Kick-off: pavement delivery robot

A rental firm wants small electric robots to hire to shops and kitchens for local deliveries. They drive themselves, with a remote operator over the mobile network. Hirers won't look after them: they get pushed, leaned on and left in the rain. We build 80 a year.

**Load and route**
- 30 kg of goods in at least 50 litres. It must take a standard crate, 400 x 300 x 270 mm.
- 5 km/h, six hours a shift at 110 W mean draw.
- Climb a 15% ramp fully laden, and stay parked there without power.
- Cross 30 mm kerb edges and turn round in a 1.2 m wide passage.
- At most 750 mm wide and 900 mm long over everything.
- 45 kg empty, so that two people can lift it into a van.
- -10 to 45 °C, IP54.

**People**
- A customer with one free hand, and no instructions, must get the goods out. Nobody else should: the shut compartment resists a 200 N pull at its edge. Staff must be able to open it with a flat battery.
- Anything powered within a customer's reach stops on a hand below 100 N, even if the processor hangs.
- Emergency stop to ISO 13850.
- A light at least 1.1 m up, for drivers behind parked cars.

**Depot**
- One person changes a wheel in 15 minutes with hand tools.
- Use the firm's stock 12 1/2 x 2 1/4 tyres (ETRTO 57-203) and its 42 V chargers for 36 V packs.

**Money**
We are a small sheet-metal and machine shop. Aim for a build cost of €9,000 each. All tools and patterns together may cost €25,000, and two fitters do the whole assembly.

The designer's answer:

**What the pavement asks of each wheel**

I expect about 51 kg empty, so 81 kg laden, or 795 N. On a 15% ramp gravity pulls with 118 N. With 16 N of rolling drag, four wheels of 155 mm radius need 134 x 0.155 / 4 = 5.2 N·m each. At 5 km/h they turn at 86 rpm.

Turning on the spot is the harder case if the wheels don't steer, because the tyres scrub sideways. That decides the motors and most of the structure.

**Where the crate can go**

A low bin would be best for stability. But on each side a wheel's pivot, arm and hub fill the width from 91 to 314 mm off the centre line. With the crate's narrow side between them that makes 300 + 2 x 223 = 746 mm, and the 4 mm left are too few for two bin walls and any play. Between front and rear tyres it is 300 + 2 x 310 = 920 mm, over the limit.

So the bin stands above a narrow chassis, and the heavy battery lies low inside that chassis. The bin's floor is 441 x 381 mm inside, the clear height from its ribs to the lid's lowest screw heads is 305 mm, and it holds about 58 litres.

**Turning without steering**

A wheel steered by 30 degrees sweeps 155 sin 30 + 25 cos 30 = 99 mm to each side of its centre. Inward that reaches 151 mm from the centre line, where the arm and strut must be. I let the two sides run at different speeds instead.

The price is torque, and it grows with wheelbase over track. I choose 470 and 500 mm. With friction of 0.6 and equal loads, each wheel needs 0.6 x 795 x 235 / 250 / 4 x 0.155 = 17 N·m. The high arm pivots throw load onto one diagonal, and I estimate 26 to 33 N·m there.

**A motor that fits in the hub**

A central motor with chains would need guarding and tensioning on every corner. A gearless motor in an 88 mm hub is too weak: the 62 x 28 mm frameless motor gives 1.5 N·m rated and 5 N·m peak. A 12-tooth sun, three fixed-axis planets and a 90-tooth ring multiply that by 7.5. At 94% this gives 10.5 N·m rated and 35 N·m peak.

The motor is a closed can on the flange of a steel stub axle. The barrel turns round it on a 6904 and a 6810 bearing, and the gears run in grease outside the can. A 0.8 N·m spring brake on the rotor gives 6 N·m at each wheel, or 155 N in all against the ramp's 118 N.

The turned hub parts are aluminium, with steel for axle, sleeve, gears and pins. The spoked rim is sand-cast in A356, since a pattern is cheap, and then turned.

**Arms, springs and the box that holds them**

Rigid axles would lift a wheel at every kerb edge. Each wheel gets a 192 mm arm with 50 mm of travel, 38 mm of it upward from the laden position. A 75 N/mm coil spring, made to order, carries it on a bought damper.

With all the weight on one diagonal and a friction of 0.8, a wheel takes 398 N upward and 318 N sideways. That twists the arm by 398 x 0.070 + 318 x 0.155 = 77 N·m. The arm is milled 6061, 16 mm thick, with a pocket only 6.5 mm deep. If the whole section were the 9.5 mm left under the pocket, the shear would still be about 83 MPa, and 6061-T6 yields in shear at about 160. Kerb knocks and fatigue have to be worked out.

The chassis is a folded pan of 3 mm 5052 with welded end plates. A tube frame would need more welding, and then a floor and walls as well. The pan also cools the four motor controllers. A milled block inside each wall carries both pivots and both strut pins.

**Shells for eighty a year**

A moulding tool for a 735 mm body would use up the tooling money alone. Tub and lid skin are vacuum-formed ASA, bin and lid panel formed ABS, trimmed after forming. The tub is deep, so it starts as 8 mm sheet. Rubber washers hold its floor down on spacers, so its uneven thickness doesn't matter.

The band above the tub holds cameras at odd angles, with undercuts everywhere. It is printed in PA12 powder without tools. Each mask is split in three to suit the printer, and glued.

**A lid for full hands**

A handle needs a free hand and invites pulling. A 500 N actuator lifts the lid instead, with a 150 N gas spring beside it. Shut, both act 39 mm from the hinge: 25 N·m. Even if all 5.5 kg of lid and hardware hung 330 mm out, it would ask for 18. The hinges are at the front, so the lid swings clear of the mast.

A servo turns a steel claw over a striker at the rear. A separate pin takes the pull, so the servo's shaft doesn't. For a flat battery, a cord behind the battery hatch opens the claw, and the lid is lifted against the actuator's slipping brake.

Two switch strips that trip at 10 N run round the frame under the lid. They stop the actuator without the processor.

**Seeing and being seen**

A scanning lidar would take a large share of €9,000. I use three depth cameras, four fisheye cameras, a radar behind the plastic nose and six ultrasonic sensors. A glass-fibre mast carries a beacon, but no pennant: 165 mm of cloth blown sideways would make the robot 325 + 336 + 165 = 826 mm wide.

**Power, leads and the stop**

Six hours at 110 W is 660 Wh, and the pack holds 720. It sits in a drawer behind the rear hatch. The stop button opens the contactor for the drives and cuts lid and latch. The brakes then close, while computer and radio stay on.

Each motor has one screened lead, in a free bow from the axle's plug to a gland in the chassis. The leads to the band rise between bin and tub and branch round it. The safety board's sockets differ in type or number of ways; only the five lamps share one, and its pin-out.

**Building it and swapping a wheel**

Chassis, blocks and complete corners come first, so the drives can be tried early. Then follow controllers, electronics tray, tub, deck, band, bin, lid and mast, and the battery last. Hubs, masks and lid are built on the bench. A hub comes off with one plug and one M20 nut. The electronics on the tray are reached by lifting out the bin and a loose cover.

**Against the brief**

- Payload 30 kg: over the deck's 200 mm opening, 295 N bend the 2 mm cover with 295 x 200 / 8 / 283 = 26 MPa, against a yield of about 190; rough rides are to be tested.
- Volume and crate: met, about 58 litres against 50, 305 mm high against 270.
- Speed and ramp: speed and climb met by calculation, 10.5 N·m rated against 5.2, and 150 / 1.5 = 100 rad/s at the rotor against 67. Parking is missed as soon as someone leans on it, 155 N against 118.
- Kerb edge: 38 mm of upward travel against 30; the climb is to be tested.
- Passage: there is room, since the tyres sweep at most 976 mm, with the arms at their upper stops. The turn itself is to be tested, because it may need 33 of the 35 N·m. It is missed on rough dry paving, where a friction of 0.8 takes 33 x 0.8 / 0.6 = 44 N·m: stronger motors that fit the hub have to be worked out.
- Width and length: met, 677 mm with the beacon and 784 mm, or 807 mm with the arms at their upper stops and 830 mm with the lid open as well, against 750 and 900. The guards that wheels and body need may add only (900 - 807) / 2 = 46 mm at each end, with round corners for the passage.
- Mass: missed. The estimate is 51 kg, of which 14.5 is wheels with their motors. At least 6 kg must come off, plus what the other changes add, and where has to be worked out.
- Shift: met on a new pack in mild weather, 6.5 hours; an aged or cold one will fall short. A bigger pack has to be worked out for old cells at -10 °C.
- Temperature and IP54: to be tested. A little rain can enter the latch slot while the lid is open, so the servo there is IP67.
- One-handed access: to be tested with users. How the robot knows its customer has yet to be worked out. Flat-battery opening: the cord is there for it; the pull that it needs is to be tested.
- 200 N pull: at the rear edge it loads the latch with 226 N. That bends the pin with 226 x 24 / 21.5 = 252 MPa against 650 once tempered, and the striker with 226 x 34 / 4 / 12.3 = 156 against 205; the plastic lid is to be tested.
- Stopping on a hand: to be tested at the lid, whose strips trip at 10 N, and open at the latch claw, which has none: the servo's 2 N·m press with over 100 N within 20 mm of the pin, so it needs a torque limit that works without the processor. Missed at the wheels, where peak torque gives 35 / 0.155 = 226 N, and at the body, which the tyres' grip lets them push with 0.8 x 795 = 636 N. Wheels and body need soft guards all round, on switch strips that open the contactor without the processor. From 5 km/h, or 1.39 m/s, it still runs on for 81 x 1.39² / 2 / 310 = 0.25 m with the brakes doubled to 310 N, so near customers it must creep, slowly enough to stop within the guards' give.
- ISO 13850: missed. There is one button, at the rear, so someone in front must walk round. A second one must go at the front, and its place has to be worked out together with the guards: the open lid hangs down there to about 585 mm above the ground, and would hide a button in the mask.
- Light: met, the lens starts at 1,214 mm against 1,100.
- Pushed and leaned on: empty, it tips at 51 x 9.81 x 0.25 / 0.7 = 179 N sideways at the lid. What it must stand has to be asked of the firm.
- Driving itself, with a remote operator: sensors and router are drawn; the software has to be written and tested.
- Wheel change: to be timed.
- Tyres and charger: met, for 42 V chargers of up to 5 A; the firm has yet to name its chargers' current and plug.
- €9,000, tooling and the two fitters' hours: not costed. Formed shells, printed masks, bought dampers and cameras without a lidar serve them.

Two of these misses lie in the hubs and stay open: 33 N·m against a 35 N·m peak leaves too little for rough dry paving, so the motors must be stronger. And the brakes slip at a push of about 155 N, which spares the gears but lets a determined person push the robot away. Laden on the ramp, 155 - 118 = 37 N sends it downhill, so the brakes must double to 1.6 N·m and need more room.

**Until it stops for a hand and holds on a hill**

None of these changes is in the model that follows, and all of them hold up its release.

design.py (build123d, millimetres) builds the pieces and their assembly, and ends with product, the parts list, where each made piece names the folder of its shop programs. Its other words: bodies: what moves as one, the first standing still; joins: how the copies of a body hold; joints: a tree, each at 0 in the pose drawn; stops: copies that meet at the end of a range; loops: pins that close a linkage; couples: gears, screws, belts and cables; rolls: how it runs on the floor; springs: their two ends; cables: drawn only; order: each copy with the way it comes from, and how far; show: about six seconds of the product at work; along: threaded on before the wire is fixed; bends: pressed aside as the other moves; carries: the load of its use; yearly: how many are made in a year; spec: the ratings, loads, sizes and flows of such a product; drives: what moves each axis; tools: tool points with their payload; tolerances: datums, sizes and fits that matter, by piece. Part 1 of 5:

FILE: design.py
"""Four-wheeled sidewalk delivery robot. The front is -x, the left side with the mast is -y.

Body panels and chassis sheets have their origin at the body datum, on the floor amid the wheels.
"""
import functools
import math

from build123d import *
from build123d.topology import topo_explore_connected_faces


SIDES = (-1, 1)  # left, right
CORNERS = [(end, side) for end in (-1, 1) for side in SIDES]
CORNER_NAMES = ["front left", "front right", "rear left", "rear right"]
CLEAR = {3: 3.4, 4: 4.5, 5: 5.5, 6: 6.6, 8: 9}  # ISO 273 medium
PITCH = {3: 0.5, 4: 0.7, 5: 0.8, 6: 1, 8: 1.25, 10: 1.5, 16: 1.5, 20: 1.5}
CLINCH = {4: (5.4, 7.9, 2), 5: (6.4, 8.7, 2), 6: (8.7, 11, 4)}  # hole, body, height
LEAD_IN, BEARING_GRIP = 0.4, 0.01  # the seats of the rotor's and the planets' bearings are N7
PLATE, SHEET, STEEL = 3, 2, 4  # chassis, brackets, lid hardware; bends have a radius of one thickness
EDGE_BREAK = 0.3  # chamfer on the open cut edges of the chassis pan and the top frame, which are drawn square

# Wheels
WHEELBASE, TRACK = 470, 500
TYRE_D, TYRE_W, TYRE_WALL, TREAD_BLOCKS, BEAD_GRIP = 310, 50, 5, 48, 0.6
BEAD_D, RIM_D, RIM_W, RIM_INSIDE = 203, 218, 36, 28  # ETRTO 57-203
RIM_BED_D, RIM_EDGE_D, RIM_HUB_D, RIM_HUB_W = 190, 198, 94, 24
SPOKES, SPOKE_W, SPOKE_T, FORK_R, FORK_ANGLE, FORK_W, FORK_L = 5, 14, 16, 72, 32, 5.5, 31
VALVE_HOLE, VALVE_D, VALVE_RISE, VALVE_BEND, VALVE_L = 8.5, 7, 14, 55, 22
TUBE_WALL, VALVE_FOOT = 1, 12
RIM_WELL_D, RIM_WELL_W = 197, 16  # takes the beads while the tyre goes on
RIM_GROOVE_D, RIM_GROOVE_W = 82, 1.1  # for the clip that keeps the rim on

# Hub motor: a closed motor stands on the axle's flange, and the barrel turns round it. Lengths run outward from the hub's inner face
HUB_Y, HUB_L = 192, 120
WHEEL_S = TRACK / 2 - HUB_Y
RIM_FROM, RIM_TO = WHEEL_S - RIM_HUB_W / 2, WHEEL_S + RIM_HUB_W / 2
VENT_D, VENT_HOLE = 30, 8
BARREL_D, BARREL_SEAT, BARREL_NOSE = 88, 84, 83
BARREL_FROM, BARREL_TO, SPIGOT_L = 6, 113, 6
INNER_BORE, LIP_BORE, OUTER_BORE, CAP_BORE, CAP_FLOOR, GREASE_T = 76, 61.5, 71, 65, 2.5, 5
INNER_SCREW_R, OUTER_SCREW_R, CAP_SCREWS, CAP_FLANGE, CAP_THREAD = 41, 38.5, 3, 4, 7.5
CORD, GROOVE_W, GROOVE_DEPTH, GROOVE_LAND = 1.5, 2, 1.2, 2  # O-rings
AXLE_D, AXLE_BORE, AXLE_FROM, AXLE_FLARE, COLLAR_D, SLEEVE_D, SEAL_D = 20, 9, -38.5, 12, 24, 25, 32
RELIEF_S, RELIEF_W, RELIEF_D, MOUTH_D, MOUTH_L = -26.5, 2.5, 17.7, 14, 10
KEY_W, KEY_SEAT, KEYWAY_TO, KEY_S, KEY_L = 6, 3.5, 12.8, -14, 18  # DIN 6885, 6 x 6
B6904, B6810, B6801, B688 = (20, 25.5, 37, 9), (50, 55, 65, 7), (12, 14.9, 21, 5), (8, 10.6, 16, 5)  # bore, race, outside, width
# The wheel bearings' outer rings turn under the load: they go into warmed P6 and R6 seats with retaining compound, and the aluminium grips them to over 75 C
INNER_SEAT, OUTER_SEAT = B6904[2] - 0.03, B6810[2] - 0.045
INNER_BEARING_S, TAIL_BEARING_S, SUN_BEARING_S, OUTER_BEARING_S, FLOAT = 6, 42.5, 83.5, 87, 0.2
MOTOR_D, MOTOR_BORE, WINDING_ROOM, PILOT_L, PILOT_PLAY = 74, 62.04, 60.5, 1.5, 0.04
FLANGE_S, SHIELD_S, HOUSING_S, NOSE_S, CARRIER_S = 16, 19, 42.5, 86, 95.5
SHIELD_FLOOR, SHIELD_FACE, SHIELD_BOSS_D, SHIELD_BORE, NOSE_BORE = 40.5, HOUSING_S + PILOT_L, 22, 14, 18
TIE_R, TIES, TIE_THREAD, DOWEL_D, DOWEL_L, DOWEL_ANGLE = 34, 6, 10, 3, 8, 30
DOWEL_ROOM = DOWEL_D + 0.1  # the pilots centre axle and housing on the end shield; its dowels only clock them
DOWEL_SS = (FLANGE_S, HOUSING_S - DOWEL_L / 2)
CORE_D, CORE_HOLE, CORE_R, CORE_ANGLES = 2, 3.5, 28, (0, 72, 144, 216, 288)  # encoder, three phases, brake
LEAD_D, CABLE_BEND = 8, 3.3  # bends in diameters
PLUG_D, PLUG_L, PLUG_T, PLUG_REACH, PLUG_BARB, SOCKET_RIM = 11, 8, 10, 26, 0.4, 0.5
PLUG_S = AXLE_FROM - SOCKET_RIM - PLUG_T / 2
STATOR_D, STATOR_BORE, ROTOR_D, ROTOR_BORE, STACK_S, STACK_L, END_TURNS, SLOTS, MAGNETS = 62, 42, 41, 31, 50.5, 28, 4, 18, 20
SHAFT_FROM, TAIL_D, TAIL_FLATS, FLATS_TO, SHAFT_COLLAR_D, SHAFT_COLLAR_S, ROTOR_HUB_S, ROTOR_SEAT = 26.5, 7.5, 6, 31, 17, 48, 49.5, 14
SUN_NECK_D, SUN_NECK_S, SUN_S, SUN_W = 7, 89, 96, 12  # the neck is the hob's run-out
BRAKE_S, BRAKE_D, BRAKE_SCREW_R, BRAKE_THREAD, DISC_S, DISC_D, DISC_T = 26, 50, 17, 7, 27.5, 42, 2
MODULE, SUN_Z, PLANET_Z, PLANETS, SHIFT, BACKLASH = 0.7, 12, 39, 3, 0.35, 0.06  # 7.5:1 from sun to ring
RING_Z = SUN_Z + 2 * PLANET_Z
PLANET_R = MODULE * (SUN_Z + PLANET_Z) / 2
GEAR_S, GEAR_W, PLANET_LIP, PLANET_PIN_D, PLANET_PIN_L, RING_S, RING_D, RING_W = 96.5, 11, 14, 7, 10, 96, 70, 10.5
RING_SEAT, PLANET_SEAT = RING_D + 0.09, B688[2] - BEARING_GRIP  # press fits, the first knurled
PLANET_CLIP, STRUT_CLIP = (6, 12, 0.7), (10, 20, 1.2)  # DIN 6799: groove, outside, thickness

# Suspension
ARM_L, ARM_ANGLE, ARM_Y, ARM_T = 192, 25, 188, 16
PIVOT_BOSS_D, PIVOT_BOSS_L, AXLE_BOSS_D, AXLE_BOSS_L = 44, 45, 37, 23
PIN_FROM = 10  # the pivot pin sits in a blind bore
LUG, LUG_W, ARM_POCKET = (170, 36), 20, (90, 110, 22, 6.5)  # pocket: middle, length, width, depth
PIVOT_X = WHEELBASE / 2 - ARM_L * math.cos(math.radians(ARM_ANGLE))
PIVOT_Z = TYRE_D / 2 + ARM_L * math.sin(math.radians(ARM_ANGLE))
DROOP, BUMP = -3.5, 12.5  # degrees, 50 of travel at the wheel
PIVOT_D, BUSH_D, BUSH_L, BUSH_FLANGE, BUSH_FLANGE_D = 16, 18, 17, 1, 24
PIVOT_CORD = 1.2  # a greased O-ring between each pair of bushes, squeezed by a sixth
STRUT_X, STRUT_Y, STRUT_Z, STRUT_EYE, STRUT_SEAT, EYE_W = 127, 164, 266, 8, 26, 16
DAMPER_ROD, EYE_D, EYE_SLEEVE_D, BUFFER_L = 76, 19, 12.7, 15
STRUT_PIN_D, STRUT_THREAD, STRUT_THREAD_L, STRUT_COLLAR_D, STRUT_HOLE = 12, 10, 14, 20, 12.5
STRUT_FLATS, STRUT_FLATS_FROM = 17, 3  # for a 17 spanner
STRUT_NUT = (15, 10, 21.8, 1.5)  # ISO 4161: across, height, flange, its rim
SPRING_D, SPRING_WIRE, SPRING_COILS, SPRING_PRELOAD = 33, 5.5, 6, 5.5  # 75 N/mm; fully laden, the arms stand within 1 degree of zero

# Chassis
CHASSIS_Y, CHASSIS_Z, CHASSIS_TOP, CHASSIS_FRONT, CHASSIS_REAR = 140, 176, 281, -291, 300
RAKE, RAKE_Z = 30, 266
FLANGE_Y, BOLT_Y = 105, 119
WALL_Y, FLOOR_Z, TRAY_Z = CHASSIS_Y - PLATE, CHASSIS_Z + PLATE, CHASSIS_TOP + PLATE
CHIN_X = CHASSIS_FRONT + (RAKE_Z - FLOOR_Z) * math.tan(math.radians(RAKE))
NOSE_SCREWS = [(y, 273.5) for y in (-90, -30, 30, 90)]
BLOCK_L, BLOCK_Z, BLOCK_TOP, BLOCK_T, BLOCK_BOSS_D, BLOCK_BOSS_L = 276, 186, 275, 12, 36, 38
BLOCK_SCREWS = [(end * x, z) for end in (-1, 1) for x, z in ((86, 196), (96, 265))]
GLAND_X, GLAND_Z, GLAND_D, LEAD_BUSH_D = 117, 210, 16, 17
STRUT_COLLAR_L = STRUT_Y - EYE_W / 2 - CHASSIS_Y
PIN_COLLAR, PIN_JOURNAL = ARM_Y - WALL_Y - BUSH_FLANGE - 0.1, BLOCK_BOSS_L + 2 * BUSH_FLANGE + 3.3
CLIP_GROOVE_D, CLIP_GROOVE_W = 12, 1.35  # DIN 6799
RAIL_Y, RAIL_W, RAIL_H, RAIL_L, RAIL_X, RAIL_PITCH = 70, 16, 20, 400, 92, 170
RAIL_GROOVE, RAIL_FLARE, RAIL_HOLE_Y = (13, 4, 5.5), (12, 3), 10.5  # groove: height, width, depth; flare: length, rise
DRAWER_W, DRAWER_FRONT, DRAWER_LIP = 150, -160, 24  # a hand reaches the plugs over the lip
DRAWER_TAPER, DRAWER_GRIP = (30, 6), (272, 28, 96)  # taper: length, width; hand hole: middle, length, width
DRAWER_Z = FLOOR_Z + RAIL_GROOVE[0] - RAIL_GROOVE[1] / 2
DRAWER_STOPS = [(0, side * 50) for side in SIDES]  # two taller screw heads meet the sill when the drawer is two thirds out, and are lifted over it
HATCH_W, HATCH_H, HATCH_Z, DOOR_W, DOOR_SILL, DOOR_TOP = 196, 100, 227, 156, 187.5, 267
GASKET, COVER_GAP = 1, 2  # in the band, under hatch and belly covers
SPONGE, COVER_SPONGE = 1.5 * GASKET, 1.5 * COVER_GAP  # metal spacers stop the squeeze at a third
HATCH_SCREWS = [(side * 89, HATCH_Z + dz) for side in SIDES for dz in (-35, 35)]
DRAWER_SCREWS = [(side * 45, 205) for side in SIDES]
BELLY_SEATS = [Plane((x, 0, CHASSIS_Z), along, (0, 0, -1)).location for x, along in ((-170, (1, 0, 0)), (0, (0, 1, 0)))]  # to the front controllers, to the pivots' clips
BELLY_WAY, BELLY_WAY_R, BELLY_COVER, BELLY_HOLES, COVER_HOLE, SPACER_HOLE = (92, 120), 8, (120, 156), (80, 138), 6, 10.5
DRAIN_HOLE, PAN_DRAINS, TUB_DRAINS = 10, [(-94, 0), (280, 0)], [(0, side * 200) for side in SIDES]
PANEL_Y, PANEL_Z, PANEL_HOLE = 117, 236, 22.3  # IEC 60947-5-1, 22 mm
PILLAR_XS = [-215 + 150 * k for k in range(4)]
PILLARS = [(x, side * BOLT_Y) for x in PILLAR_XS for side in SIDES]
TUB_SCREWS = [(x - 35, y) for x, y in PILLARS]
PILLAR_FLATS, PILLAR_THREAD, GROMMET_HOLE = 13, 12, 25
TRAY_GROMMETS = [(-215 if end < 0 else 240, side * 80) for end, side in CORNERS]
PAN_SECTION = [(-FLANGE_Y, CHASSIS_TOP), (-CHASSIS_Y, CHASSIS_TOP), (-CHASSIS_Y, CHASSIS_Z), (CHASSIS_Y, CHASSIS_Z), (CHASSIS_Y, CHASSIS_TOP), (FLANGE_Y, CHASSIS_TOP)]
PAN_RAKE = [(CHASSIS_FRONT, RAKE_Z), (CHIN_X - PLATE, FLOOR_Z + PLATE / math.tan(math.radians(RAKE))), (CHIN_X - PLATE, CHASSIS_Z)]  # flush with the front plate
NOSE_SECTION = [(CHASSIS_FRONT, TRAY_Z), (CHASSIS_FRONT, RAKE_Z), (CHIN_X, FLOOR_Z)]
TRAY_SECTION = [(CHASSIS_REAR, TRAY_Z), (CHASSIS_FRONT + PLATE, TRAY_Z), (CHASSIS_FRONT + PLATE, RAKE_Z + 1.7)]
DRAWER_SECTION = [(DRAWER_FRONT, DRAWER_Z), (CHASSIS_REAR + COVER_GAP, DRAWER_Z), (CHASSIS_REAR + COVER_GAP, DRAWER_Z + DRAWER_LIP)]

# Body: the plan is four flat arcs with round corners
NOSE_X, TAIL_X, HALF_W, WIDEST_X = -358, 377, 308, 40
NOSE_R, TAIL_R, SIDE_R, CORNER_R = 1150, 850, 3000, 105
TUB_GAP, THICK_SPONGE, TUB_SEAL_W, TUB_SPACER_D = 4, 6, 10, 20  # spacers under the floor stop the squeeze at a third
TUB_PAD, TUB_PAD_SQUEEZE, TUB_SLEEVE_D, TUB_PAD_D = 10, 2, 12, 22  # rubber washers hold a floor of 1.7 to 3.5 down on them
TUB_Z, TUB_TOP, WALL = TRAY_Z + TUB_GAP, 611, 3
TUB_SLEEVE_L = TUB_GAP + WALL + TUB_PAD - TUB_PAD_SQUEEZE
TUB_ROWS = [(TUB_Z, 72, 73), (339, 38, 26), (351, 4.5, 4.5), (TUB_TOP, 0, 0)]  # height, set-in of the ends, of the sides
TUB_INSIDE = [(1, 0.5), (0.8, 0.65), (0.65, 1), (0, 1)]  # each row's rise and set-in on the inner face, in walls
ARCH_X, ARCH_Z, ARCH_Y, ARCH_TOP, ARCH_SLOPE, ARCH_R = 240, 190, 161, 365, 47, 60  # 10 clear of a full-size 317 x 57 tyre at the bump stop
WELL_X, WELL_L, WELL_W, WELL_R, TUB_HOLE, PILLAR_HOLE, LEAD_HOLE = 10, 530, 200, 20, 14, 20, 10
KERB_W, KERB_H = 6, 10  # keeps what runs down the tub out of the well
STRIP_Z, STRIP_H, STRIP_Y, STRIP_ENDS = 319, 32, {-1: 208, 1: 196}, {-1: 255, 1: 240}
STRIP_LAND, STRIP_INSET = 1.6, 35.5  # edges that would run out thin end in a land
LAMP_Z, LAMP_INSET, LAMP_Y, LAMP_W, LAMP_H, LAMP_T = 324, 30, 68, 88, 18, 8
SONAR_YS, SONAR_D, TAPE = (-132, 0, 132), 16, 1.3
DECK_Z, DECK_Y, DECK_GROMMET = 374, 262, (-275, -60)
DECK_TOP = DECK_Z + PLATE
BIN_Z = DECK_TOP + SHEET
DECK_WAY_X, DECK_WAY, DECK_COVER = 14, (472, 200), (484, 270)  # the way to the electronics
BAR_XS, BAR_SIZE, BAR_HOLES = (-236, 264), (12, 520, 16), [(0, side * y) for side in SIDES for y in (BOLT_Y, 245)]
BAR_SCREWS = [(x, y) for x in BAR_XS for _, y in BAR_HOLES]
POST_D, POST_THREAD = 12, 15
# Two pairs of posts stand under the hinge beams, one at the sides and one by the latch
POSTS = [(x, side * y) for x, y in ((-296, 173), (PILLAR_XS[0], 250), (PILLAR_XS[-1], 250), (290, 66)) for side in SIDES]
BEAM_W, BEAM_T, BEAM_END = 22, 10, 11
BIN_X, BIN_L, BIN_W, BIN_R, BIN_TOP, BIN_WALL, BIN_DRAFT = 25, 500, 440, 60, 690, 2.5, 5
BIN_RIB_R, BIN_RIB_H = 30, 8  # two ribs stiffen the floor and clear the deck screws
FOAM, FOAM_R, LAGGING_L, LAGGING_H, LAGGING_Z = 10, 15, 310, 170, 495

# Sensor band
BAND_Z, FRAME_Z = 604, 681
FRAME_TOP = FRAME_Z + PLATE
MASK_ROWS = [(BAND_Z, -4.5), (607, -6.5), (619, -6.5), (630, 1), (FRAME_Z, 5)]
MASK_EDGE_ROWS = [*MASK_ROWS[:3], (FRAME_Z, -2)]
PANEL_ROWS = [(BAND_Z + 2, -3), (615, -3), (FRAME_Z, 3)]
BAND_JOINT = 1  # filled with sealant, between the band's sections and round the tub
BAND_ROOM = [(BAND_Z - 1, -BAND_JOINT), (614, -BAND_JOINT), (628, 4), (FRAME_Z - WALL, 8)]
REAR_ROOM = BAND_ROOM[:2] + [(z, inset + 1) for z, inset in BAND_ROOM[2:]]  # the rear mask is thicker, for a blow on the stop button
FRONT_MASK_X, REAR_MASK_X, MASK_EDGE, MASK_BEVEL, MASK_CORNER = -68, 235, 24, 12, 6
FRONT_JOINT_Y, REAR_JOINT_Y = 150, 100  # the masks are printed in three sections
DEPTH_W, DEPTH_H, DEPTH_T, DEPTH_HOLES = 90, 25, 25, 45  # two M3 holes 45 apart, as on a D435
DEPTH_PROUD, SURROUND_W, SURROUND_H = 5, 5, 4
CORNER_CAMERA, CORNER_YAW, CORNER_TILT = (-292, 254, 657), 132, 20
POD_X, POD_Z, POD_SIZE, POD_PROUD, LENS_L = -157, 645, 57, 19, 12
LENS_D, BEZEL_D, BEZEL_H = 14, 38, 2
DEPTH_GASKET, DEPTH_PLUG = (34, 20), (16, 10)
CAMERA_EARS, CAMERA_T, LENS_COLLAR_D = 36, 16, 15.8
RING_LEAD_L, RING_LEAD_ANGLE = 2, 18  # lead-in of the lenses' O-rings, ISO 3601-2
TAIL_LAMP_W, TAIL_LAMP_H = 66, 26
STOP_WELL = 14

# Mast
MAST_Y, MAST_D, MAST_BORE, MAST_TOP = -336, 7, 4, 1260
FOOT_Y, FOOT_Z, FOOT_D, FOOT_T, FOOT_SCREW_R = -314, 633, 50, 14, 16
FERRULE_Z, FERRULE_L, FERRULE_D, FERRULE_SPIGOT, FERRULE_SPIGOT_L, MAST_SEAT = 673, 77, 14, 11, 22, 45
FERRULE_NECK, FERRULE_TIP, FERRULE_BORE, FOOT_NECK_D, FOOT_COLLAR = 14, 10, 5, 19, (22, 7)
BEACON_D, BEACON_H, BEACON_SEAT = 32, 68, 18

# Lid
LID_Z, LID_OVERHANG, LID_DRAFT, LID_EDGE_R = 686, 17, 3, 8
LID_HALF, LID_SEAM_D, LID_SEAM_DEPTH = HALF_W + LID_OVERHANG + 5, 2, 0.5
LID_ROWS = [(-400, 710, 706), (-200, 759, 713), (0, 783, 715), (200, 763, 714), (410, 712, 706)]  # x, crown, edge
PANEL_UNDER, PANEL_RIM, PANEL_GAP, BOND, SEAL_SQUEEZE = 700, 12, 2, 0.1, 2.5
HOLLOW_H, HOLLOW_Y = 10, 240  # the panel's hollow about the hinge line stays 15 clear of the frame as it swings
TRIM_OUT, TRIM_IN, TRIM_CAP, SEAL_W = 5, 5.5, 3, 8  # the bin's trim, from its mouth, and the lid seal on it
MOUTH_KERB_W, MOUTH_KERB_H = 3, 5  # under the trim
EDGE_INSET, EDGE_W, EDGE_H, EDGE_BEND, EDGE_JOINT_X, EDGE_GAP = 3.5, 5, 8, 30, -235, 3  # the two safety edges
WEEPS, WEEP_W, WEEP_H = 16, 20, 2.5  # rain runs off the frame under them
COLLAR_H, COLLAR_WALL, WIPER_T, WIPER_SLIT = 9, 3, 3, 2.5  # round the frame's three slots
LID_FOAM, PANEL_SLACK = (BIN_L - 40, 250), 11  # the wide holes let the panel grow with heat
HINGE_X, HINGE_Y, HINGE_Z, LID_OPEN = -320, 150, 630, 80
CRANK_R, CRANK_ANGLE, NECK_R, KNEE_ANGLE, NECK_W = 60, -48, 87, -25, 22
NECK_PLATE, NECK_TAB, NECK_SLOT, BACKING = (59, 46, 40), (65, 10, 3), (55, 62, 9), (313, 554, 46)  # each: middle, length, width
NECK_HOLES, BACKING_H, BACKING_TAIL = [(x, side * 11) for x in (44, 77) for side in SIDES], 20, 570
LID_SLIDE, KEYHOLE_D, SLEEVE_HOLE = 10, 10.5, 10.5  # the lid is hung on its screws' heads and slid home
CLEVIS_W, CLEVIS_T, CLEVIS_NOSE, CLEVIS_SLOT, CLEVIS_ROOT, CLEVIS_HOLES, CLEVIS_THREAD, PIN_D, FORK_END = 28, 16, 9, 5, 14, 16, 9, 6, 12
CLEVIS_H, NECK_TOP = FRAME_Z - BEAM_T - HINGE_Z, PANEL_UNDER - STEEL - HINGE_Z
BACKING_SECTION = [(-BACKING[2] / 2, BACKING_H), (-BACKING[2] / 2, 0), (BACKING[2] / 2, 0), (BACKING[2] / 2, BACKING_H)]
RAM_X, RAM_Z, RAM_ROD, RAM_STROKE = -275, DECK_TOP + CLEVIS_H, 130, 80
LATCH_X, LATCH_Z, LATCH_OPEN, CLAW_R, HORN_HOLES = 312, 640, 60, 22, 14
LATCH_CLEVIS_Y, LATCH_PIN_D = -38, 8
LATCH_PIN_ROOT = (STEEL - CLEVIS_W) / 2 - LATCH_CLEVIS_Y
STRIKER_D, STRIKER_W, STRIKER_BEND, STRIKER_H, STRIKER_THREAD = 5, 34, 7.5, 52, 24
STRIKER_PLATE, STRIKER_HOLES, STRIKER_PAD_W = (46, 90), 70, 58
LATCH_SLOT = (LATCH_X + LID_SLIDE / 2, LID_SLIDE + 16, STRIKER_W + 11)  # middle, length, width
RELEASE_X, RELEASE_R, RELEASE_ANGLE, RELEASE_HOLE, RELEASE_D = 270, 28, 123, 8, 1.5  # the cord that opens the claw by hand
BOOT_X, BOOT_HOLE, BOOT_H = 278, 10, 14  # where it passes the deck
SERVO_Y, SERVO_DROP, SERVO_HOLES = 23, 10, (10, 49)  # standard servo, 40 x 20
SERVO_Z = FRAME_Z - LATCH_Z + SERVO_DROP
LATCH_BRACKET, RADAR_BRACKET = (36, 28, 84), (50, 28, 60)  # width, foot, height
BRACKET_HOLES = [(side * 10, 18) for side in SIDES]
RADAR_X, RADAR_Z, RADAR_HOLES = -328, 38, 30
LID_SENSOR, ANTENNA_X, ANTENNA_Y = (LATCH_X - 12, -90), 135, 252

# Electrical units: middle, size, screw pattern, plugs on top
UNITS = {
    "battery": ((0, 0), (300, 130, 70), (240, 100), []),
    "fuse": ((215, 0), (60, 26, 22), (44, 0), [(-18, 0), (18, 0)]),
    "charge fuse": ((215, 35), (60, 26, 22), (44, 0), [(-18, 0), (18, 0)]),
    "controller": ((194, 110), (80, 46, 30), (64, 0), [(-18, 0), (2, 0), (24, 0)]),
    "computer": ((-130, 0), (110, 130, 48), (90, 142), [(x, side * 55) for side in SIDES for x in (45, 32, 19, 6, -12, -29, -46)]),
    "navigator": ((-208, 0), (40, 56, 16), (0, 68), [(0, -18), (0, 18)]),
    "router": ((128, 52), (74, 82, 25), (86, 0), [(0, 28), (-24, 28), (24, -28)]),
    "converter": ((128, -52), (74, 74, 32), (86, 0), [(24, 24), (-26, -20)]),
    "bus": ((198, 0), (28, 84, 26), (0, 96), [(0, y) for y in (-32, -16, 0, 16, 32)]),
    "contactor": ((242, 0), (44, 60, 36), (0, 72), [(0, 20), (0, 0), (0, -20), (-14, -10)]),
    "key fuse": ((200, -78), (30, 16, 20), (0, 28), [(-8, 0), (8, 0)]),
    "fuse box": ((10, -76), (70, 30, 22), (82, 0), [(x, 0) for x in (27, 9, -9, -27)]),
    "sonar": ((10, 75), (76, 40, 20), (88, 0), [(x, y) for x in (-28, 28) for y in (-13, 0, 13)] + [(0, -13)]),
    "radar": ((RADAR_X, 0), (60, 46, 15), (RADAR_HOLES, 0), []),
}
PLUG_H, UNIT_THREAD, BATTERY_PLUGS, BATTERY_PLUG_Z = 6, 10, (0, 35), 52
FITTING_L, SPEAKER_T, SENSOR_L = 30, 14, 18
BOARD_X, BOARD_L, BOARD_W, BOARD_T, STANDOFF_H = 10, 124, 96, 1.6, 9
BOARD_HOLES = [(x, side * 42) for x in (-56, 0, 56) for side in SIDES]
SOCKETS = {
    "supply": (54, -24), "coil": (54, -6), "drives": (54, 27),
    "beacon": (-40, -41), "left tail": (-16, -41), "stop": (14, -41), "lid sensor": (30, -41), "edge": (44, -41),
    "computer": (-38, 41), "right head": (-16, 41), "right tail": (16, 41), "latch": (38, 41),
    "left head": (-54, -28), "actuator": (-54, -10), "front edge": (-54, 8), "sonar": (-54, 24),
}

UP, DOWN, AHEAD, ASTERN = (0, 0, 1), (0, 0, -1), (-1, 0, 0), (1, 0, 0)
ON_BASE = (Align.CENTER, Align.CENTER, Align.MIN)
HANGING = (Align.CENTER, Align.CENTER, Align.MAX)


# ---------------------------------------------------------------- places


def polar(radius, angle):
    return Vector(radius, 0).rotate(Axis.Z, angle)


def at(point, z_dir=UP, x_dir=None):
    return Plane(point, x_dir or ((0, 1, 0) if abs(Vector(z_dir).X) > 0.9 else (1, 0, 0)), z_dir).location


def spot(place, *point):
    return (place * Pos(*point)).position


def way(place, *direction):
    return spot(place, *direction) - place.position


def facing(point, yaw, tilt=0):
    """A seat on the body: z looks outward and down by tilt, x is level."""
    return Pos(point) * Rot(Z=yaw + 90) * Rot(X=90 + tilt)


def on_end(end, y, z, inset, tilt=0):
    apex, radius = (NOSE_X, NOSE_R) if end < 0 else (TAIL_X, TAIL_R)
    out = end * math.sqrt((radius - inset) ** 2 - y**2)
    return facing((apex - end * radius + out, y, z), math.degrees(math.atan2(y, out)), tilt)


def on_side(side, x, z, inset):
    out = side * math.sqrt((SIDE_R - inset) ** 2 - (x - WIDEST_X) ** 2)
    return facing((x, side * (HALF_W - SIDE_R) + out, z), math.degrees(math.atan2(out, x - WIDEST_X)))


def arm_place(end, side, lift=0):
    along = polar(1, lift - ARM_ANGLE)
    return at((end * PIVOT_X, side * ARM_Y, PIVOT_Z), (0, -side, 0), (end * along.X, 0, along.Y))


def strut_eyes(end, side, lift=0):
    lower = spot(arm_place(end, side, lift), LUG[0], end * side * LUG[1], ARM_Y - STRUT_Y)
    return Vector(end * STRUT_X, side * STRUT_Y, STRUT_Z), lower


def ram_eyes(side, opening=0):
    crank = polar(CRANK_R, CRANK_ANGLE + opening)
    return Vector(RAM_X, side * HINGE_Y, RAM_Z), Vector(HINGE_X + crank.X, side * HINGE_Y, HINGE_Z + crank.Y)


def span(eyes):
    return (eyes[1] - eyes[0]).length


def between(first, second):
    """At the first eye, z toward the second, x along the pins."""
    return at(first, (second - first).normalized(), (0, 1, 0))


def pattern(length, width):
    return sorted({(i * length / 2, k * width / 2) for i, k in CORNERS})


ARMS = [arm_place(*corner) for corner in CORNERS]
HUBS = [arm * Pos(ARM_L, 0, ARM_Y - HUB_Y) * Rot(Y=180) for arm in ARMS]
STRUTS = [strut_eyes(*corner) for corner in CORNERS]
STRUT_L, STRUT_SHUT, STRUT_OPEN = (span(strut_eyes(1, 1, lift)) for lift in (0, BUMP, DROOP))
SPRING_L = STRUT_L - 2 * STRUT_SEAT
RAM_SHUT, RAM_OPEN = span(ram_eyes(1)), span(ram_eyes(1, LID_OPEN))
PLANET_PLACES = [Pos(polar(PLANET_R, turn)) * Pos(Z=GEAR_S) * Rot(Z=turn * (1 + SUN_Z / PLANET_Z)) for turn in range(0, 360, 360 // PLANETS)]
TIE_HOLES, DOWEL_HOLE = [polar(TIE_R, turn) for turn in range(0, 360, 360 // TIES)], polar(TIE_R, DOWEL_ANGLE)
BRAKE_HOLES, CORE_HOLES = [polar(BRAKE_SCREW_R, turn) for turn in (60, 180, 300)], [polar(CORE_R, turn) for turn in CORE_ANGLES[:4]]
VALVE_PLACE = Rot(Z=180 / SPOKES) * Pos(RIM_WELL_D / 2) * Rot(Y=-90)
DEPTH_SEATS = [on_end(-1, 0, 661, 3, 12)] + [facing((CORNER_CAMERA[0], side * CORNER_CAMERA[1], CORNER_CAMERA[2]), side * CORNER_YAW, CORNER_TILT) for side in SIDES]
POD_SEATS = [on_side(side, POD_X, POD_Z, -POD_PROUD) for side in SIDES]
FRONT_CAMERA_SEAT = on_end(-1, -100, 655, 2)
REAR_CAMERA_SEAT, STOP_SEAT, SPEAKER_SEAT = on_end(1, 0, 652, -3), on_end(1, -60, 650, -3), on_end(1, 60, 650, REAR_ROOM[-1][1])
CAMERA_SEATS = [FRONT_CAMERA_SEAT, *POD_SEATS, REAR_CAMERA_SEAT]
TAIL_SEATS = [on_end(1, side * 158, 654, 1) for side in SIDES]
HEAD_SEATS = [on_end(-1, side * LAMP_Y, LAMP_Z, LAMP_INSET) for side in SIDES]
SONAR_SEATS = {end: [on_end(end, y, LAMP_Z, LAMP_INSET) for y in SONAR_YS] for end in (-1, 1)}
BOSS_INSET, BOSS_D, FRAME_TAPE_INSET, FRAME_TAPE_W = 13, 13, 6.2, 3
FRONT_BOSSES = [seat.position for s in SIDES for seat in (on_end(-1, s * 70, FRAME_Z, BOSS_INSET), on_end(-1, s * 182, FRAME_Z, BOSS_INSET), on_side(s, -105, FRAME_Z, BOSS_INSET))]
SIDE_BOSSES = {s: [on_side(s, x, FRAME_Z, BOSS_INSET).position for x in (-40, 40, 200)] for s in SIDES}
REAR_BOSSES = [seat.position for s in SIDES for seat in (on_end(1, s * 91, FRAME_Z, BOSS_INSET), on_end(1, s * 112, FRAME_Z, BOSS_INSET), on_side(s, 246, FRAME_Z, BOSS_INSET))]
BAND_BOSSES = FRONT_BOSSES + SIDE_BOSSES[-1] + SIDE_BOSSES[1] + REAR_BOSSES
FOOT_SEAT = facing((0, FOOT_Y, FOOT_Z), -90)
FOOT_SCREWS = [polar(FOOT_SCREW_R, angle) for angle in (180, 270, 360)]
CLEVISES = [at((HINGE_X, side * HINGE_Y, FRAME_Z - BEAM_T), DOWN) for side in SIDES] + [at((RAM_X, side * HINGE_Y, DECK_TOP)) for side in SIDES]
CLEVISES += [at((LATCH_X, LATCH_CLEVIS_Y, FRAME_Z), DOWN)]
CLEVIS_SCREWS = [clevis * Pos(0, side * CLEVIS_HOLES / 2, -PLATE) * Rot(X=180) for clevis in CLEVISES for side in SIDES]
NECK_SCREWS = [(HINGE_X + x, side * HINGE_Y + y) for side in SIDES for x, y in NECK_HOLES]
TAIL_SCREWS = [(HINGE_X + BACKING_TAIL, side * HINGE_Y) for side in SIDES]
BEAMS = [at((HINGE_X, side * HINGE_Y, FRAME_Z - BEAM_T / 2), (0, 0, side), Vector(post) - Vector(HINGE_X, side * HINGE_Y)) for side, post in zip(SIDES, POSTS[2:])]
BELLY_SCREWS = [tuple(spot(seat, *hole))[:2] for seat in BELLY_SEATS for hole in pattern(*BELLY_HOLES)]
STRIKER_LEGS, STRIKER_SCREWS = ([(LATCH_X, side * width / 2) for side in SIDES] for width in (STRIKER_W, STRIKER_HOLES))
EDGE_LEADS = {-1: on_end(-1, 105, FRAME_TOP, 16.5), 1: on_side(1, 100, FRAME_TOP, 16.5)}
FRONT_EDGE_LEAD, EDGE_LEAD = (seat.position for seat in EDGE_LEADS.values())
NECK_SLOTS = [(HINGE_X + NECK_SLOT[0], side * HINGE_Y) for side in SIDES]
LATCH_SEAT = at((LATCH_X, SERVO_Y, FRAME_Z), DOWN, AHEAD)
RADAR_SEAT = at((RADAR_X, 0, DECK_TOP), UP, (0, -1, 0))
CLAW_PLACE = at((LATCH_X, STEEL / 2, LATCH_Z), (0, -1, 0))
DRAWER_UNITS = ("battery", "fuse", "charge fuse")
UNIT_PLACES = {name: Pos(*unit[0], DRAWER_Z + SHEET if name in DRAWER_UNITS else TRAY_Z) for name, unit in UNITS.items() if name != "controller"}
CONTROLLERS = [at((end * UNITS["controller"][0][0], side * UNITS["controller"][0][1], FLOOR_Z), UP, (end, 0, 0)) for end, side in CORNERS]
RAILS = [at((RAIL_X, side * RAIL_Y, FLOOR_Z), UP, (side, 0, 0)) for side in SIDES]
RAIL_HOLES = [(k * RAIL_PITCH, RAIL_HOLE_Y) for k in (-1, 0, 1)]
TRAY_UNITS = ("computer", "navigator", "router", "converter", "bus", "contactor", "key fuse", "fuse box", "sonar")


def unit_screws(*names):
    return [spot(UNIT_PLACES[name], *hole) for name in names for hole in pattern(*UNITS[name][2])]


FLOOR_SCREWS = [spot(rail, *hole) for rail in RAILS for hole in RAIL_HOLES] + [spot(place, *hole) for place in CONTROLLERS for hole in pattern(*UNITS["controller"][2])]


def in_plan(points):
    return [(point.X, point.Y) for point in points]


# ---------------------------------------------------------------- shared features


def turned(*outline, edge=LEAD_IN):
    """A body revolved about z from (diameter, z) corners, listed outward and up; square outer corners are chamfered."""
    points = [Vector(d / 2, z) for d, z in outline]
    legs = [(b, b - a, c - b) for a, b, c in zip(points[-1:] + points, points, points[1:] + points[:1])]
    broken = [b for b, u, v in legs if b.X > 0 and u.cross(v).Z > 0 and abs(u.dot(v)) < 1e-6 and min(u.length, v.length) > edge]
    with BuildPart() as body:
        with BuildSketch(Plane.XZ) as half:
            Polygon(*points, align=None)
            if edge:
                chamfer([v for v in half.vertices() if Vector(v) in broken], edge)
        revolve(axis=Axis.Z)
    return body.part


def ring(bore, outside, length, edge=0, start=0):
    return turned((bore, start), (outside, start), (outside, start + length), (bore, start + length), edge=edge)


def bent(thickness, *corners):
    """The section of a bent sheet whose outer face runs anticlockwise through the corners."""
    outer = [Vector(corner) for corner in corners]
    normals = [(b - a).normalized().rotate(Axis.Z, 90) for a, b in zip(outer, outer[1:])]
    inner = [p + (m + n) * (thickness / (1 + m.dot(n))) for p, m, n in zip(outer, normals[:1] + normals, normals + normals[-1:])]
    with BuildSketch() as section:
        Polygon(*outer, *inner[::-1], align=None)
        fillet([v for v in section.vertices() if Vector(v) in inner[1:-1]], thickness)
        fillet([v for v in section.vertices() if Vector(v) in outer[1:-1]], 2 * thickness)
    return section.sketch


def circles(diameter, points):
    with BuildSketch() as sketch:
        with Locations(*points):
            Circle(diameter / 2)
    return sketch.sketch


def blind(diameter, depth, drill, drilled, point=118):
    """What a tapped or reamed blind hole takes away below z = 0, with its drill's point."""
    tip = drilled + drill / 2 / math.tan(math.radians(point / 2))
    return turned((0, -tip), (drill, -drilled), (drill, -depth), (diameter, -depth), (diameter, 0), (0, 0), edge=0)


def tapped(size, depth):
    return blind(size, depth, size - PITCH[size], depth + 3 * PITCH[size])


def gear_outline(teeth, shift, addendum=1.1, dedendum=1.25, thinner=BACKLASH):
    """Involute teeth of 20 degrees with a profile shift, the first on +x."""
    pitch_r, pressure = MODULE * teeth / 2, math.radians(20)
    base_r, root_r, tip_r = pitch_r * math.cos(pressure), pitch_r + (shift - dedendum) * MODULE, pitch_r + (shift + addendum) * MODULE
    thickness = MODULE * (math.pi / 2 + 2 * shift * math.tan(pressure)) - thinner

    def half_angle(radius):
        roll = math.acos(min(base_r / radius, 1))
        return math.degrees(thickness / (2 * pitch_r) + math.tan(pressure) - pressure - math.tan(roll) + roll)

    foot_r = max(base_r, root_r)
    radii = (root_r, foot_r, (2 * foot_r + tip_r) / 3, tip_r)
    with BuildSketch() as outline:
        with BuildLine():
            for k in range(teeth):
                rise, fall = ([polar(r, 360 * k / teeth + flank * half_angle(r)) for r in radii] for flank in (-1, 1))
                edges = [Edge.make_three_point_arc(*flank[1:]) for flank in (rise, fall)]
                edges += [Edge.make_line(*flank[:2]) for flank in (rise, fall) if foot_r > root_r]
                add([*edges, Edge.make_line(rise[3], fall[3]), Edge.make_line(fall[0], rise[0].rotate(Axis.Z, 360 / teeth))])
        make_face()
    return outline.sketch


@functools.cache
def plan(inset, side_inset=None):
    """The body's outline from above, set in by so much."""
    side_inset = inset if side_inset is None else side_inset
    with BuildSketch() as outline:
        with Locations((NOSE_X + NOSE_R, 0)):
            Circle(NOSE_R - inset)
        with Locations(Location((TAIL_X - TAIL_R, 0), 180)):
            Circle(TAIL_R - inset, mode=Mode.INTERSECT)
        for side in SIDES:
            with Locations((WIDEST_X, side * (HALF_W - SIDE_R))):
                Circle(SIDE_R - side_inset, mode=Mode.INTERSECT)
        fillet(outline.vertices(), CORNER_R - (inset + side_inset) / 2)
    return outline.sketch


def stack(rows):
    """A body lofted through the plan at each (height, set-in)."""
    with BuildPart() as body:
        loft([Pos(Z=z) * plan(*insets) for z, *insets in rows], ruled=True)
    return body.part


def zone(x0=-500, x1=500, y0=-500, y1=500, z0=0, z1=1000):
    (x0, x1), (y0, y1) = sorted((x0, x1)), sorted((y0, y1))
    return Solid.make_box(x1 - x0, y1 - y0, z1 - z0, Plane((x0, y0, z0)))


def level_edges(body, z):
    return [edge for edge in body.edges() if all(abs((edge @ t).Z - z) < 0.01 for t in (0, 0.5, 1))]


def creases(body, least=3):
    def sharp(edge):
        normals = [Face(face).normal_at(edge @ 0.5) for face in topo_explore_connected_faces(edge, body)]
        return normals[0].get_angle(normals[-1]) > least

    return body.edges().filter_by(sharp)


# ---------------------------------------------------------------- tub and lamp strips


def wheel_arches(grown):
    """A sloping flank from the floor up to a flat roof, run out through the tub's end and turned down behind the wheel."""
    slope, top, outside = math.radians(ARCH_SLOPE), ARCH_TOP + grown, HALF_W + 7
    flank = [(ARCH_Y - grown / math.sin(slope) + (z - TUB_Z) / math.tan(slope), z) for z in (top, ARCH_Z)]
    with BuildPart() as arches:
        with BuildSketch(Plane.YZ.offset(ARCH_X)) as hollow:
            Polygon(*flank, (outside, ARCH_Z), (outside, top), align=None)
            fillet(hollow.vertices().sort_by_distance(flank[0])[0], ARCH_R + grown)
        extrude(amount=160)
        revolve(hollow.sketch, Axis((ARCH_X, 0, ARCH_Z), (0, -1, 0)), 90)
        mirror(about=Plane.XZ)
        mirror(about=Plane.YZ)
    return arches.part


@functools.cache
def tub_body(wall=0, past=0):
    """The tub's outer body; with a wall, the room inside it, which may run on past the trim line."""
    rows = [(z + rise * wall, ends + inward * wall, sides + inward * wall) for (z, ends, sides), (rise, inward) in zip(TUB_ROWS, TUB_INSIDE)]
    rows[-1] = (TUB_TOP + past, wall - past * (rows[-2][1] - wall) / (TUB_TOP - rows[-2][0]))
    with BuildPart() as body:
        add(stack(rows))
        for row, radius in zip(rows, (14 - wall, 12 + wall, 12 - wall)):
            fillet(level_edges(body.part, row[0]), radius)
        add(wheel_arches(wall), mode=Mode.SUBTRACT)
        fillet(creases(body.part).filter_by_position(Axis.Z, 0, DECK_TOP), 7 - wall)
    return body.part


def lead_holes():
    """Where the leads of lamps and sonars pass the tub's sloping ends, square to the wall."""
    (z0, inset0, _), (z1, inset1, _) = TUB_ROWS[:2]
    slope = (inset0 - inset1) / (z1 - z0)
    places = [(end, y) for end in (-1, 1) for y in SONAR_YS] + [(-1, side * LAMP_Y) for side in SIDES]
    return [on_end(end, y, LAMP_Z, inset1 + slope * (z1 - LAMP_Z), math.degrees(math.atan(slope))) for end, y in places]


def tub_openings(screw_hole=TUB_HOLE):
    with BuildSketch() as openings:
        with Locations((WELL_X, 0)):
            RectangleRounded(WELL_L, WELL_W, WELL_R)
        add(circles(PILLAR_HOLE, PILLARS))
        add(circles(screw_hole, TUB_SCREWS))
    return openings.sketch


def make_tub_gasket():
    """Soft closed-cell sponge: a band round the well, with a lobe round each pillar and the screw beside it."""
    margin = CHASSIS_Y - BOLT_Y - 3
    with BuildPart() as gasket:
        with BuildSketch():
            with Locations((WELL_X, 0)):
                RectangleRounded(WELL_L + 2 * TUB_SEAL_W, WELL_W + 2 * TUB_SEAL_W, WELL_R)
            for pillar, screw in zip(PILLARS, TUB_SCREWS):
                SlotCenterPoint((Vector(pillar) + Vector(screw)) / 2, pillar, 2 * margin)
            add(tub_openings(TUB_SPACER_D + 1), mode=Mode.SUBTRACT)
        extrude(amount=THICK_SPONGE)
    return gasket.part


def make_tub():
    with BuildPart() as tub:
        add(tub_body())
        add(tub_body(WALL, 30), mode=Mode.SUBTRACT)
        with BuildSketch(Plane.XY.offset(TUB_Z - 1)):
            add(tub_openings())
            add(circles(DRAIN_HOLE, TUB_DRAINS))
        extrude(amount=WALL + 2, mode=Mode.SUBTRACT)
        with Locations(*lead_holes()):
            Cylinder(LEAD_HOLE / 2, 4 * WALL, mode=Mode.SUBTRACT)
    return tub.part


def make_well_kerb():
    with BuildPart() as kerb:
        with BuildSketch():
            for grown, mode in ((KERB_W + 0.5, Mode.ADD), (0.5, Mode.SUBTRACT)):
                RectangleRounded(WELL_L + 2 * grown, WELL_W + 2 * grown, WELL_R + grown, mode=mode)
        extrude(amount=KERB_H)
    return kerb.part


def off_the_chin(end, distance):
    return Pos(end * 0.6 * distance, 0, -0.8 * distance)


def make_lamp_strip(end):
    """Taped to the tub's chin, and wrapped into both wheel arches. It lies along the diagonal of the printer's bed."""
    chin = off_the_chin(end, TAPE) * (tub_body() & zone(end * (STRIP_ENDS[end] - 12), end * 500, z0=STRIP_Z - 25, z1=STRIP_Z + 24))
    with BuildPart() as strip:
        with BuildSketch(Plane.XZ):
            with Locations((end * (STRIP_ENDS[end] + 100), STRIP_Z)):
                SlotOverall(200, STRIP_H)
        extrude(amount=STRIP_Y[end], both=True)
        add(Pos(end, 0, -4) * chin, mode=Mode.INTERSECT)
        extrude(Pos(Z=STRIP_Z) * plan(STRIP_INSET, 0), amount=STRIP_H, both=True, mode=Mode.INTERSECT)
        with BuildSketch(Plane.XY.offset(STRIP_Z + STRIP_H / 2)):
            add(plan(LAMP_INSET))
            with Locations((end * 330, 0)):
                Rectangle(100, 2 * SONAR_YS[-1] + SONAR_D + 12, mode=Mode.INTERSECT)
        extrude(amount=-LAMP_H - 5)
        add(chin, mode=Mode.SUBTRACT)
        if end > 0:  # its sides cut across the arches' flanks
            for side in SIDES:
                flank = section(chin, Plane((0, side * (STRIP_Y[end] - STRIP_LAND), STRIP_Z), z_dir=(0, side, 0)), mode=Mode.PRIVATE)
                extrude(flank, amount=2 * STRIP_LAND, dir=(0, side, 0), mode=Mode.SUBTRACT)
        lamps = HEAD_SEATS if end < 0 else []
        for seat in lamps:
            with Locations(seat):
                Box(LAMP_W + 0.6, LAMP_H + 0.6, 2 * LAMP_T, mode=Mode.SUBTRACT)
        with Locations(*SONAR_SEATS[end]):
            Cylinder(SONAR_D / 2 + 0.2, 2 * LAMP_T, mode=Mode.SUBTRACT)
        with Locations(*lamps, *SONAR_SEATS[end]):
            Cylinder(3, 60, mode=Mode.SUBTRACT)
        add(strip_place(end).inverse() * strip.part, mode=Mode.REPLACE)
    return strip.part


def make_strip_tape(end):
    chin, half = stack(TUB_ROWS[:2]), SONAR_YS[-1] + SONAR_D
    with BuildPart() as tape:
        add(zone(0, end * 500, -half, half, STRIP_Z - 13, STRIP_Z + 13))
        add(off_the_chin(end, TAPE + 0.1) * chin, mode=Mode.INTERSECT)
        add(off_the_chin(end, -0.1) * chin, mode=Mode.SUBTRACT)
        with Locations(*lead_holes()):
            Cylinder(LEAD_HOLE / 2, 4 * WALL, mode=Mode.SUBTRACT)
    return tape.part


def strip_place(end):
    return Pos(end * STRIP_ENDS[end], 0, STRIP_Z) * Rot(Z=45)


# ---------------------------------------------------------------- sensor band


def frame_outline(inset):
    """The plan, cut back over both corner cameras."""
    with BuildSketch() as outline:
        add(plan(inset))
        for side in SIDES:
            with Locations(Location((CORNER_CAMERA[0], side * CORNER_CAMERA[1]), side * CORNER_YAW) * Pos(6 - inset, 0)):
                Rectangle(40, 160, align=(Align.MIN, Align.CENTER), mode=Mode.SUBTRACT)
    return outline.sketch


def tape_track(play=0):
    return frame_outline(FRAME_TAPE_INSET - play) - frame_outline(FRAME_TAPE_INSET + FRAME_TAPE_W + play)


def flange_room():
    """The opening within the band's flange."""
    return extrude(Pos(Z=BAND_Z) * frame_outline(BOSS_INSET + 1), amount=100, dir=UP, mode=Mode.PRIVATE)


def tape_groove():
    return extrude(Pos(Z=FRAME_Z - GASKET) * tape_track(0.2), amount=SPONGE, dir=UP, mode=Mode.PRIVATE)


def band_shell(outer, bosses, room=BAND_ROOM):
    """Hollows a length of the band: it laps over the tub below, and has a flange with screw bosses above."""
    with BuildPart() as shell:
        add(outer)
        add(stack(room), mode=Mode.SUBTRACT)
        add(flange_room(), mode=Mode.SUBTRACT)
        with Locations(*bosses):
            Cylinder(BOSS_D / 2, 10, align=HANGING)
            Cylinder(2.5, 8.5, align=HANGING, mode=Mode.SUBTRACT)
        add(tape_groove(), mode=Mode.SUBTRACT)
    return shell.part

def mask_border(x, end):
    """The raised border at both ends of a mask, bevelled down to its face and round at its lower corner."""
    inner = x + end * MASK_EDGE
    foot = on_side(1, inner, 0, MASK_ROWS[-1][1] - 1).position.Y
    with BuildPart() as bevel:
        with BuildSketch(Plane.XY.offset(MASK_ROWS[2][0] + 1)):
            Polygon((inner, foot), (inner, foot + MASK_BEVEL), (inner - end * MASK_BEVEL, foot + MASK_BEVEL), align=None)
        extrude(amount=FRAME_Z - BAND_Z, dir=UP)
        mirror(about=Plane.XZ)
        add(stack(MASK_ROWS), mode=Mode.SUBTRACT)
    with BuildPart() as border:
        add(zone(x, inner, z0=BAND_Z))
        fillet(border.edges().filter_by(Axis.Y).sort_by_distance((x, 0, BAND_Z))[0], MASK_CORNER)
        add(stack(MASK_EDGE_ROWS), mode=Mode.INTERSECT)
        add(bevel.part, mode=Mode.SUBTRACT)
    return border.part


def camera_room():
    """Lens cone, lens bore with the seat of its O-ring and a lead-in wider than the free ring, the camera's room and its two pilot holes."""
    bore, seat, start = LENS_D + 0.6, LENS_D + 2 * GROOVE_DEPTH, RING_LEAD_L - LENS_L
    mouth = seat + 2 * RING_LEAD_L * math.tan(math.radians(RING_LEAD_ANGLE))
    with BuildPart() as room:
        add(turned((0, -LENS_L), (mouth, -LENS_L), (seat, start), (seat, start + GROOVE_W), (bore, start + GROOVE_W), (bore, -4), (28, 0), (28, 4), (0, 4), edge=0))
        with BuildSketch(Plane.XY.offset(-LENS_L)):
            RectangleRounded(CAMERA_EARS + 9, 27, 3)
        extrude(amount=-22)
        with BuildSketch(Plane.XY.offset(-LENS_L)):
            add(circles(2.3, pattern(CAMERA_EARS, 0)))
        extrude(amount=8.5)
    return room.part


@functools.cache
def front_mask():
    face = stack(MASK_ROWS) & zone(x1=FRONT_MASK_X - MASK_EDGE)
    edge = mask_border(FRONT_MASK_X, -1)
    with BuildPart() as backing:
        with BuildSketch(*[Plane(seat).offset(-DEPTH_T - WALL) for seat in DEPTH_SEATS]):
            SlotOverall(DEPTH_W + 7, DEPTH_H + 7)
        extrude(amount=DEPTH_T)
        with BuildSketch(*[Plane(seat).offset(-8) for seat in DEPTH_SEATS]):
            with Locations((0, 5)):
                RectangleRounded(DEPTH_W + 40, 82, 12)
        extrude(amount=50)
        with BuildSketch(Plane(FRONT_CAMERA_SEAT).offset(-LENS_L)):
            RectangleRounded(CAMERA_EARS + 8, 34, 6)
        extrude(amount=LENS_L + 3)
        add(stack([(z, inset + 1) for z, inset in [(TUB_TOP + 4, MASK_ROWS[2][1]), *MASK_ROWS[2:]]]), mode=Mode.INTERSECT)
    with BuildPart() as pod:
        with BuildSketch():
            RectangleRounded(POD_SIZE, POD_SIZE, 22)
        extrude(amount=-POD_PROUD - 8)
        fillet(pod.edges().group_by(Axis.Z)[-1], 7)
    with BuildPart() as surround:
        with BuildSketch(Plane.XY.offset(SURROUND_H - DEPTH_PROUD)):
            SlotOverall(DEPTH_W + 2 * SURROUND_W, DEPTH_H + 2 * SURROUND_W)
        extrude(amount=-SURROUND_H - 1)
        fillet(surround.edges().group_by(Axis.Z)[-1], 3)
    with BuildPart() as mask:
        add(band_shell(face + edge + [seat * pod.part for seat in POD_SEATS], FRONT_BOSSES))
        add(backing.part)
        with Locations(FRONT_CAMERA_SEAT, *POD_SEATS):
            add(turned((0, -3), (BEZEL_D, -3), (BEZEL_D, BEZEL_H - 1), (BEZEL_D - 2, BEZEL_H), (0, BEZEL_H), edge=0))
        for seat in DEPTH_SEATS:
            for out, flare in ((-DEPTH_PROUD, 3), (45, 20.5)):
                with BuildSketch(Plane(seat).offset(out)):
                    with Locations((0, 25)):
                        RectangleRounded(DEPTH_W + 3 * flare, DEPTH_H + 50 + 2 * flare, DEPTH_H / 2 + flare)
            loft(ruled=True, mode=Mode.SUBTRACT)
            add(seat * surround.part)
            with BuildSketch(Plane(seat)):
                SlotOverall(DEPTH_W + 1, DEPTH_H + 1)
            extrude(amount=-DEPTH_T, mode=Mode.SUBTRACT)
            with BuildSketch(Plane(seat)):
                add(circles(CLEAR[3], pattern(DEPTH_HOLES, 0)))
                SlotOverall(*DEPTH_PLUG)
            extrude(amount=-DEPTH_T - WALL, mode=Mode.SUBTRACT)
            with BuildSketch(Plane(seat)):
                SlotOverall(*[size + 0.6 for size in DEPTH_GASKET])
            extrude(amount=-DEPTH_T - GASKET, mode=Mode.SUBTRACT)
        with Locations(FRONT_CAMERA_SEAT, *POD_SEATS):
            add(camera_room(), mode=Mode.SUBTRACT)
        add(tape_groove(), mode=Mode.SUBTRACT)
    return mask.part


@functools.cache
def rear_mask():
    face = stack(MASK_ROWS) & zone(x0=REAR_MASK_X + MASK_EDGE)
    edge = mask_border(REAR_MASK_X, 1)
    middle = zone(x0=0, y0=-REAR_JOINT_Y, y1=REAR_JOINT_Y)
    with BuildPart() as mask:
        add(band_shell(face - middle + edge + (stack(MASK_EDGE_ROWS) & middle), REAR_BOSSES, REAR_ROOM))
        with BuildSketch(*[Plane(seat) for seat in TAIL_SEATS]):
            RectangleRounded(TAIL_LAMP_W + 6, TAIL_LAMP_H + 6, 6)
        extrude(amount=-LAMP_T - WALL)
        with BuildSketch(*[Plane(seat) for seat in TAIL_SEATS]):
            RectangleRounded(TAIL_LAMP_W + 0.6, TAIL_LAMP_H + 0.6, 2)
        extrude(amount=-LAMP_T, mode=Mode.SUBTRACT)
        with Locations(*TAIL_SEATS):
            Cylinder(3, 30, mode=Mode.SUBTRACT)
        with BuildSketch(Plane(REAR_CAMERA_SEAT).offset(-LENS_L)):
            RectangleRounded(CAMERA_EARS + 8, 34, 6)
        extrude(amount=LENS_L / 2)
        with Locations(REAR_CAMERA_SEAT):
            add(camera_room(), mode=Mode.SUBTRACT)
        with Locations(STOP_SEAT):
            add(ring(0, 50, STOP_WELL, start=-STOP_WELL - WALL))
            Cylinder(22, 2 * STOP_WELL, mode=Mode.SUBTRACT)
            Cylinder(PANEL_HOLE / 2, 50, mode=Mode.SUBTRACT)
        with Locations(SPEAKER_SEAT):
            Cylinder(22, 6, align=ON_BASE)
            Cylinder(16, 8, align=ON_BASE, mode=Mode.SUBTRACT)
            with GridLocations(0, 5, 1, 5):
                Box(20, 2, 40, mode=Mode.SUBTRACT)
    return mask.part
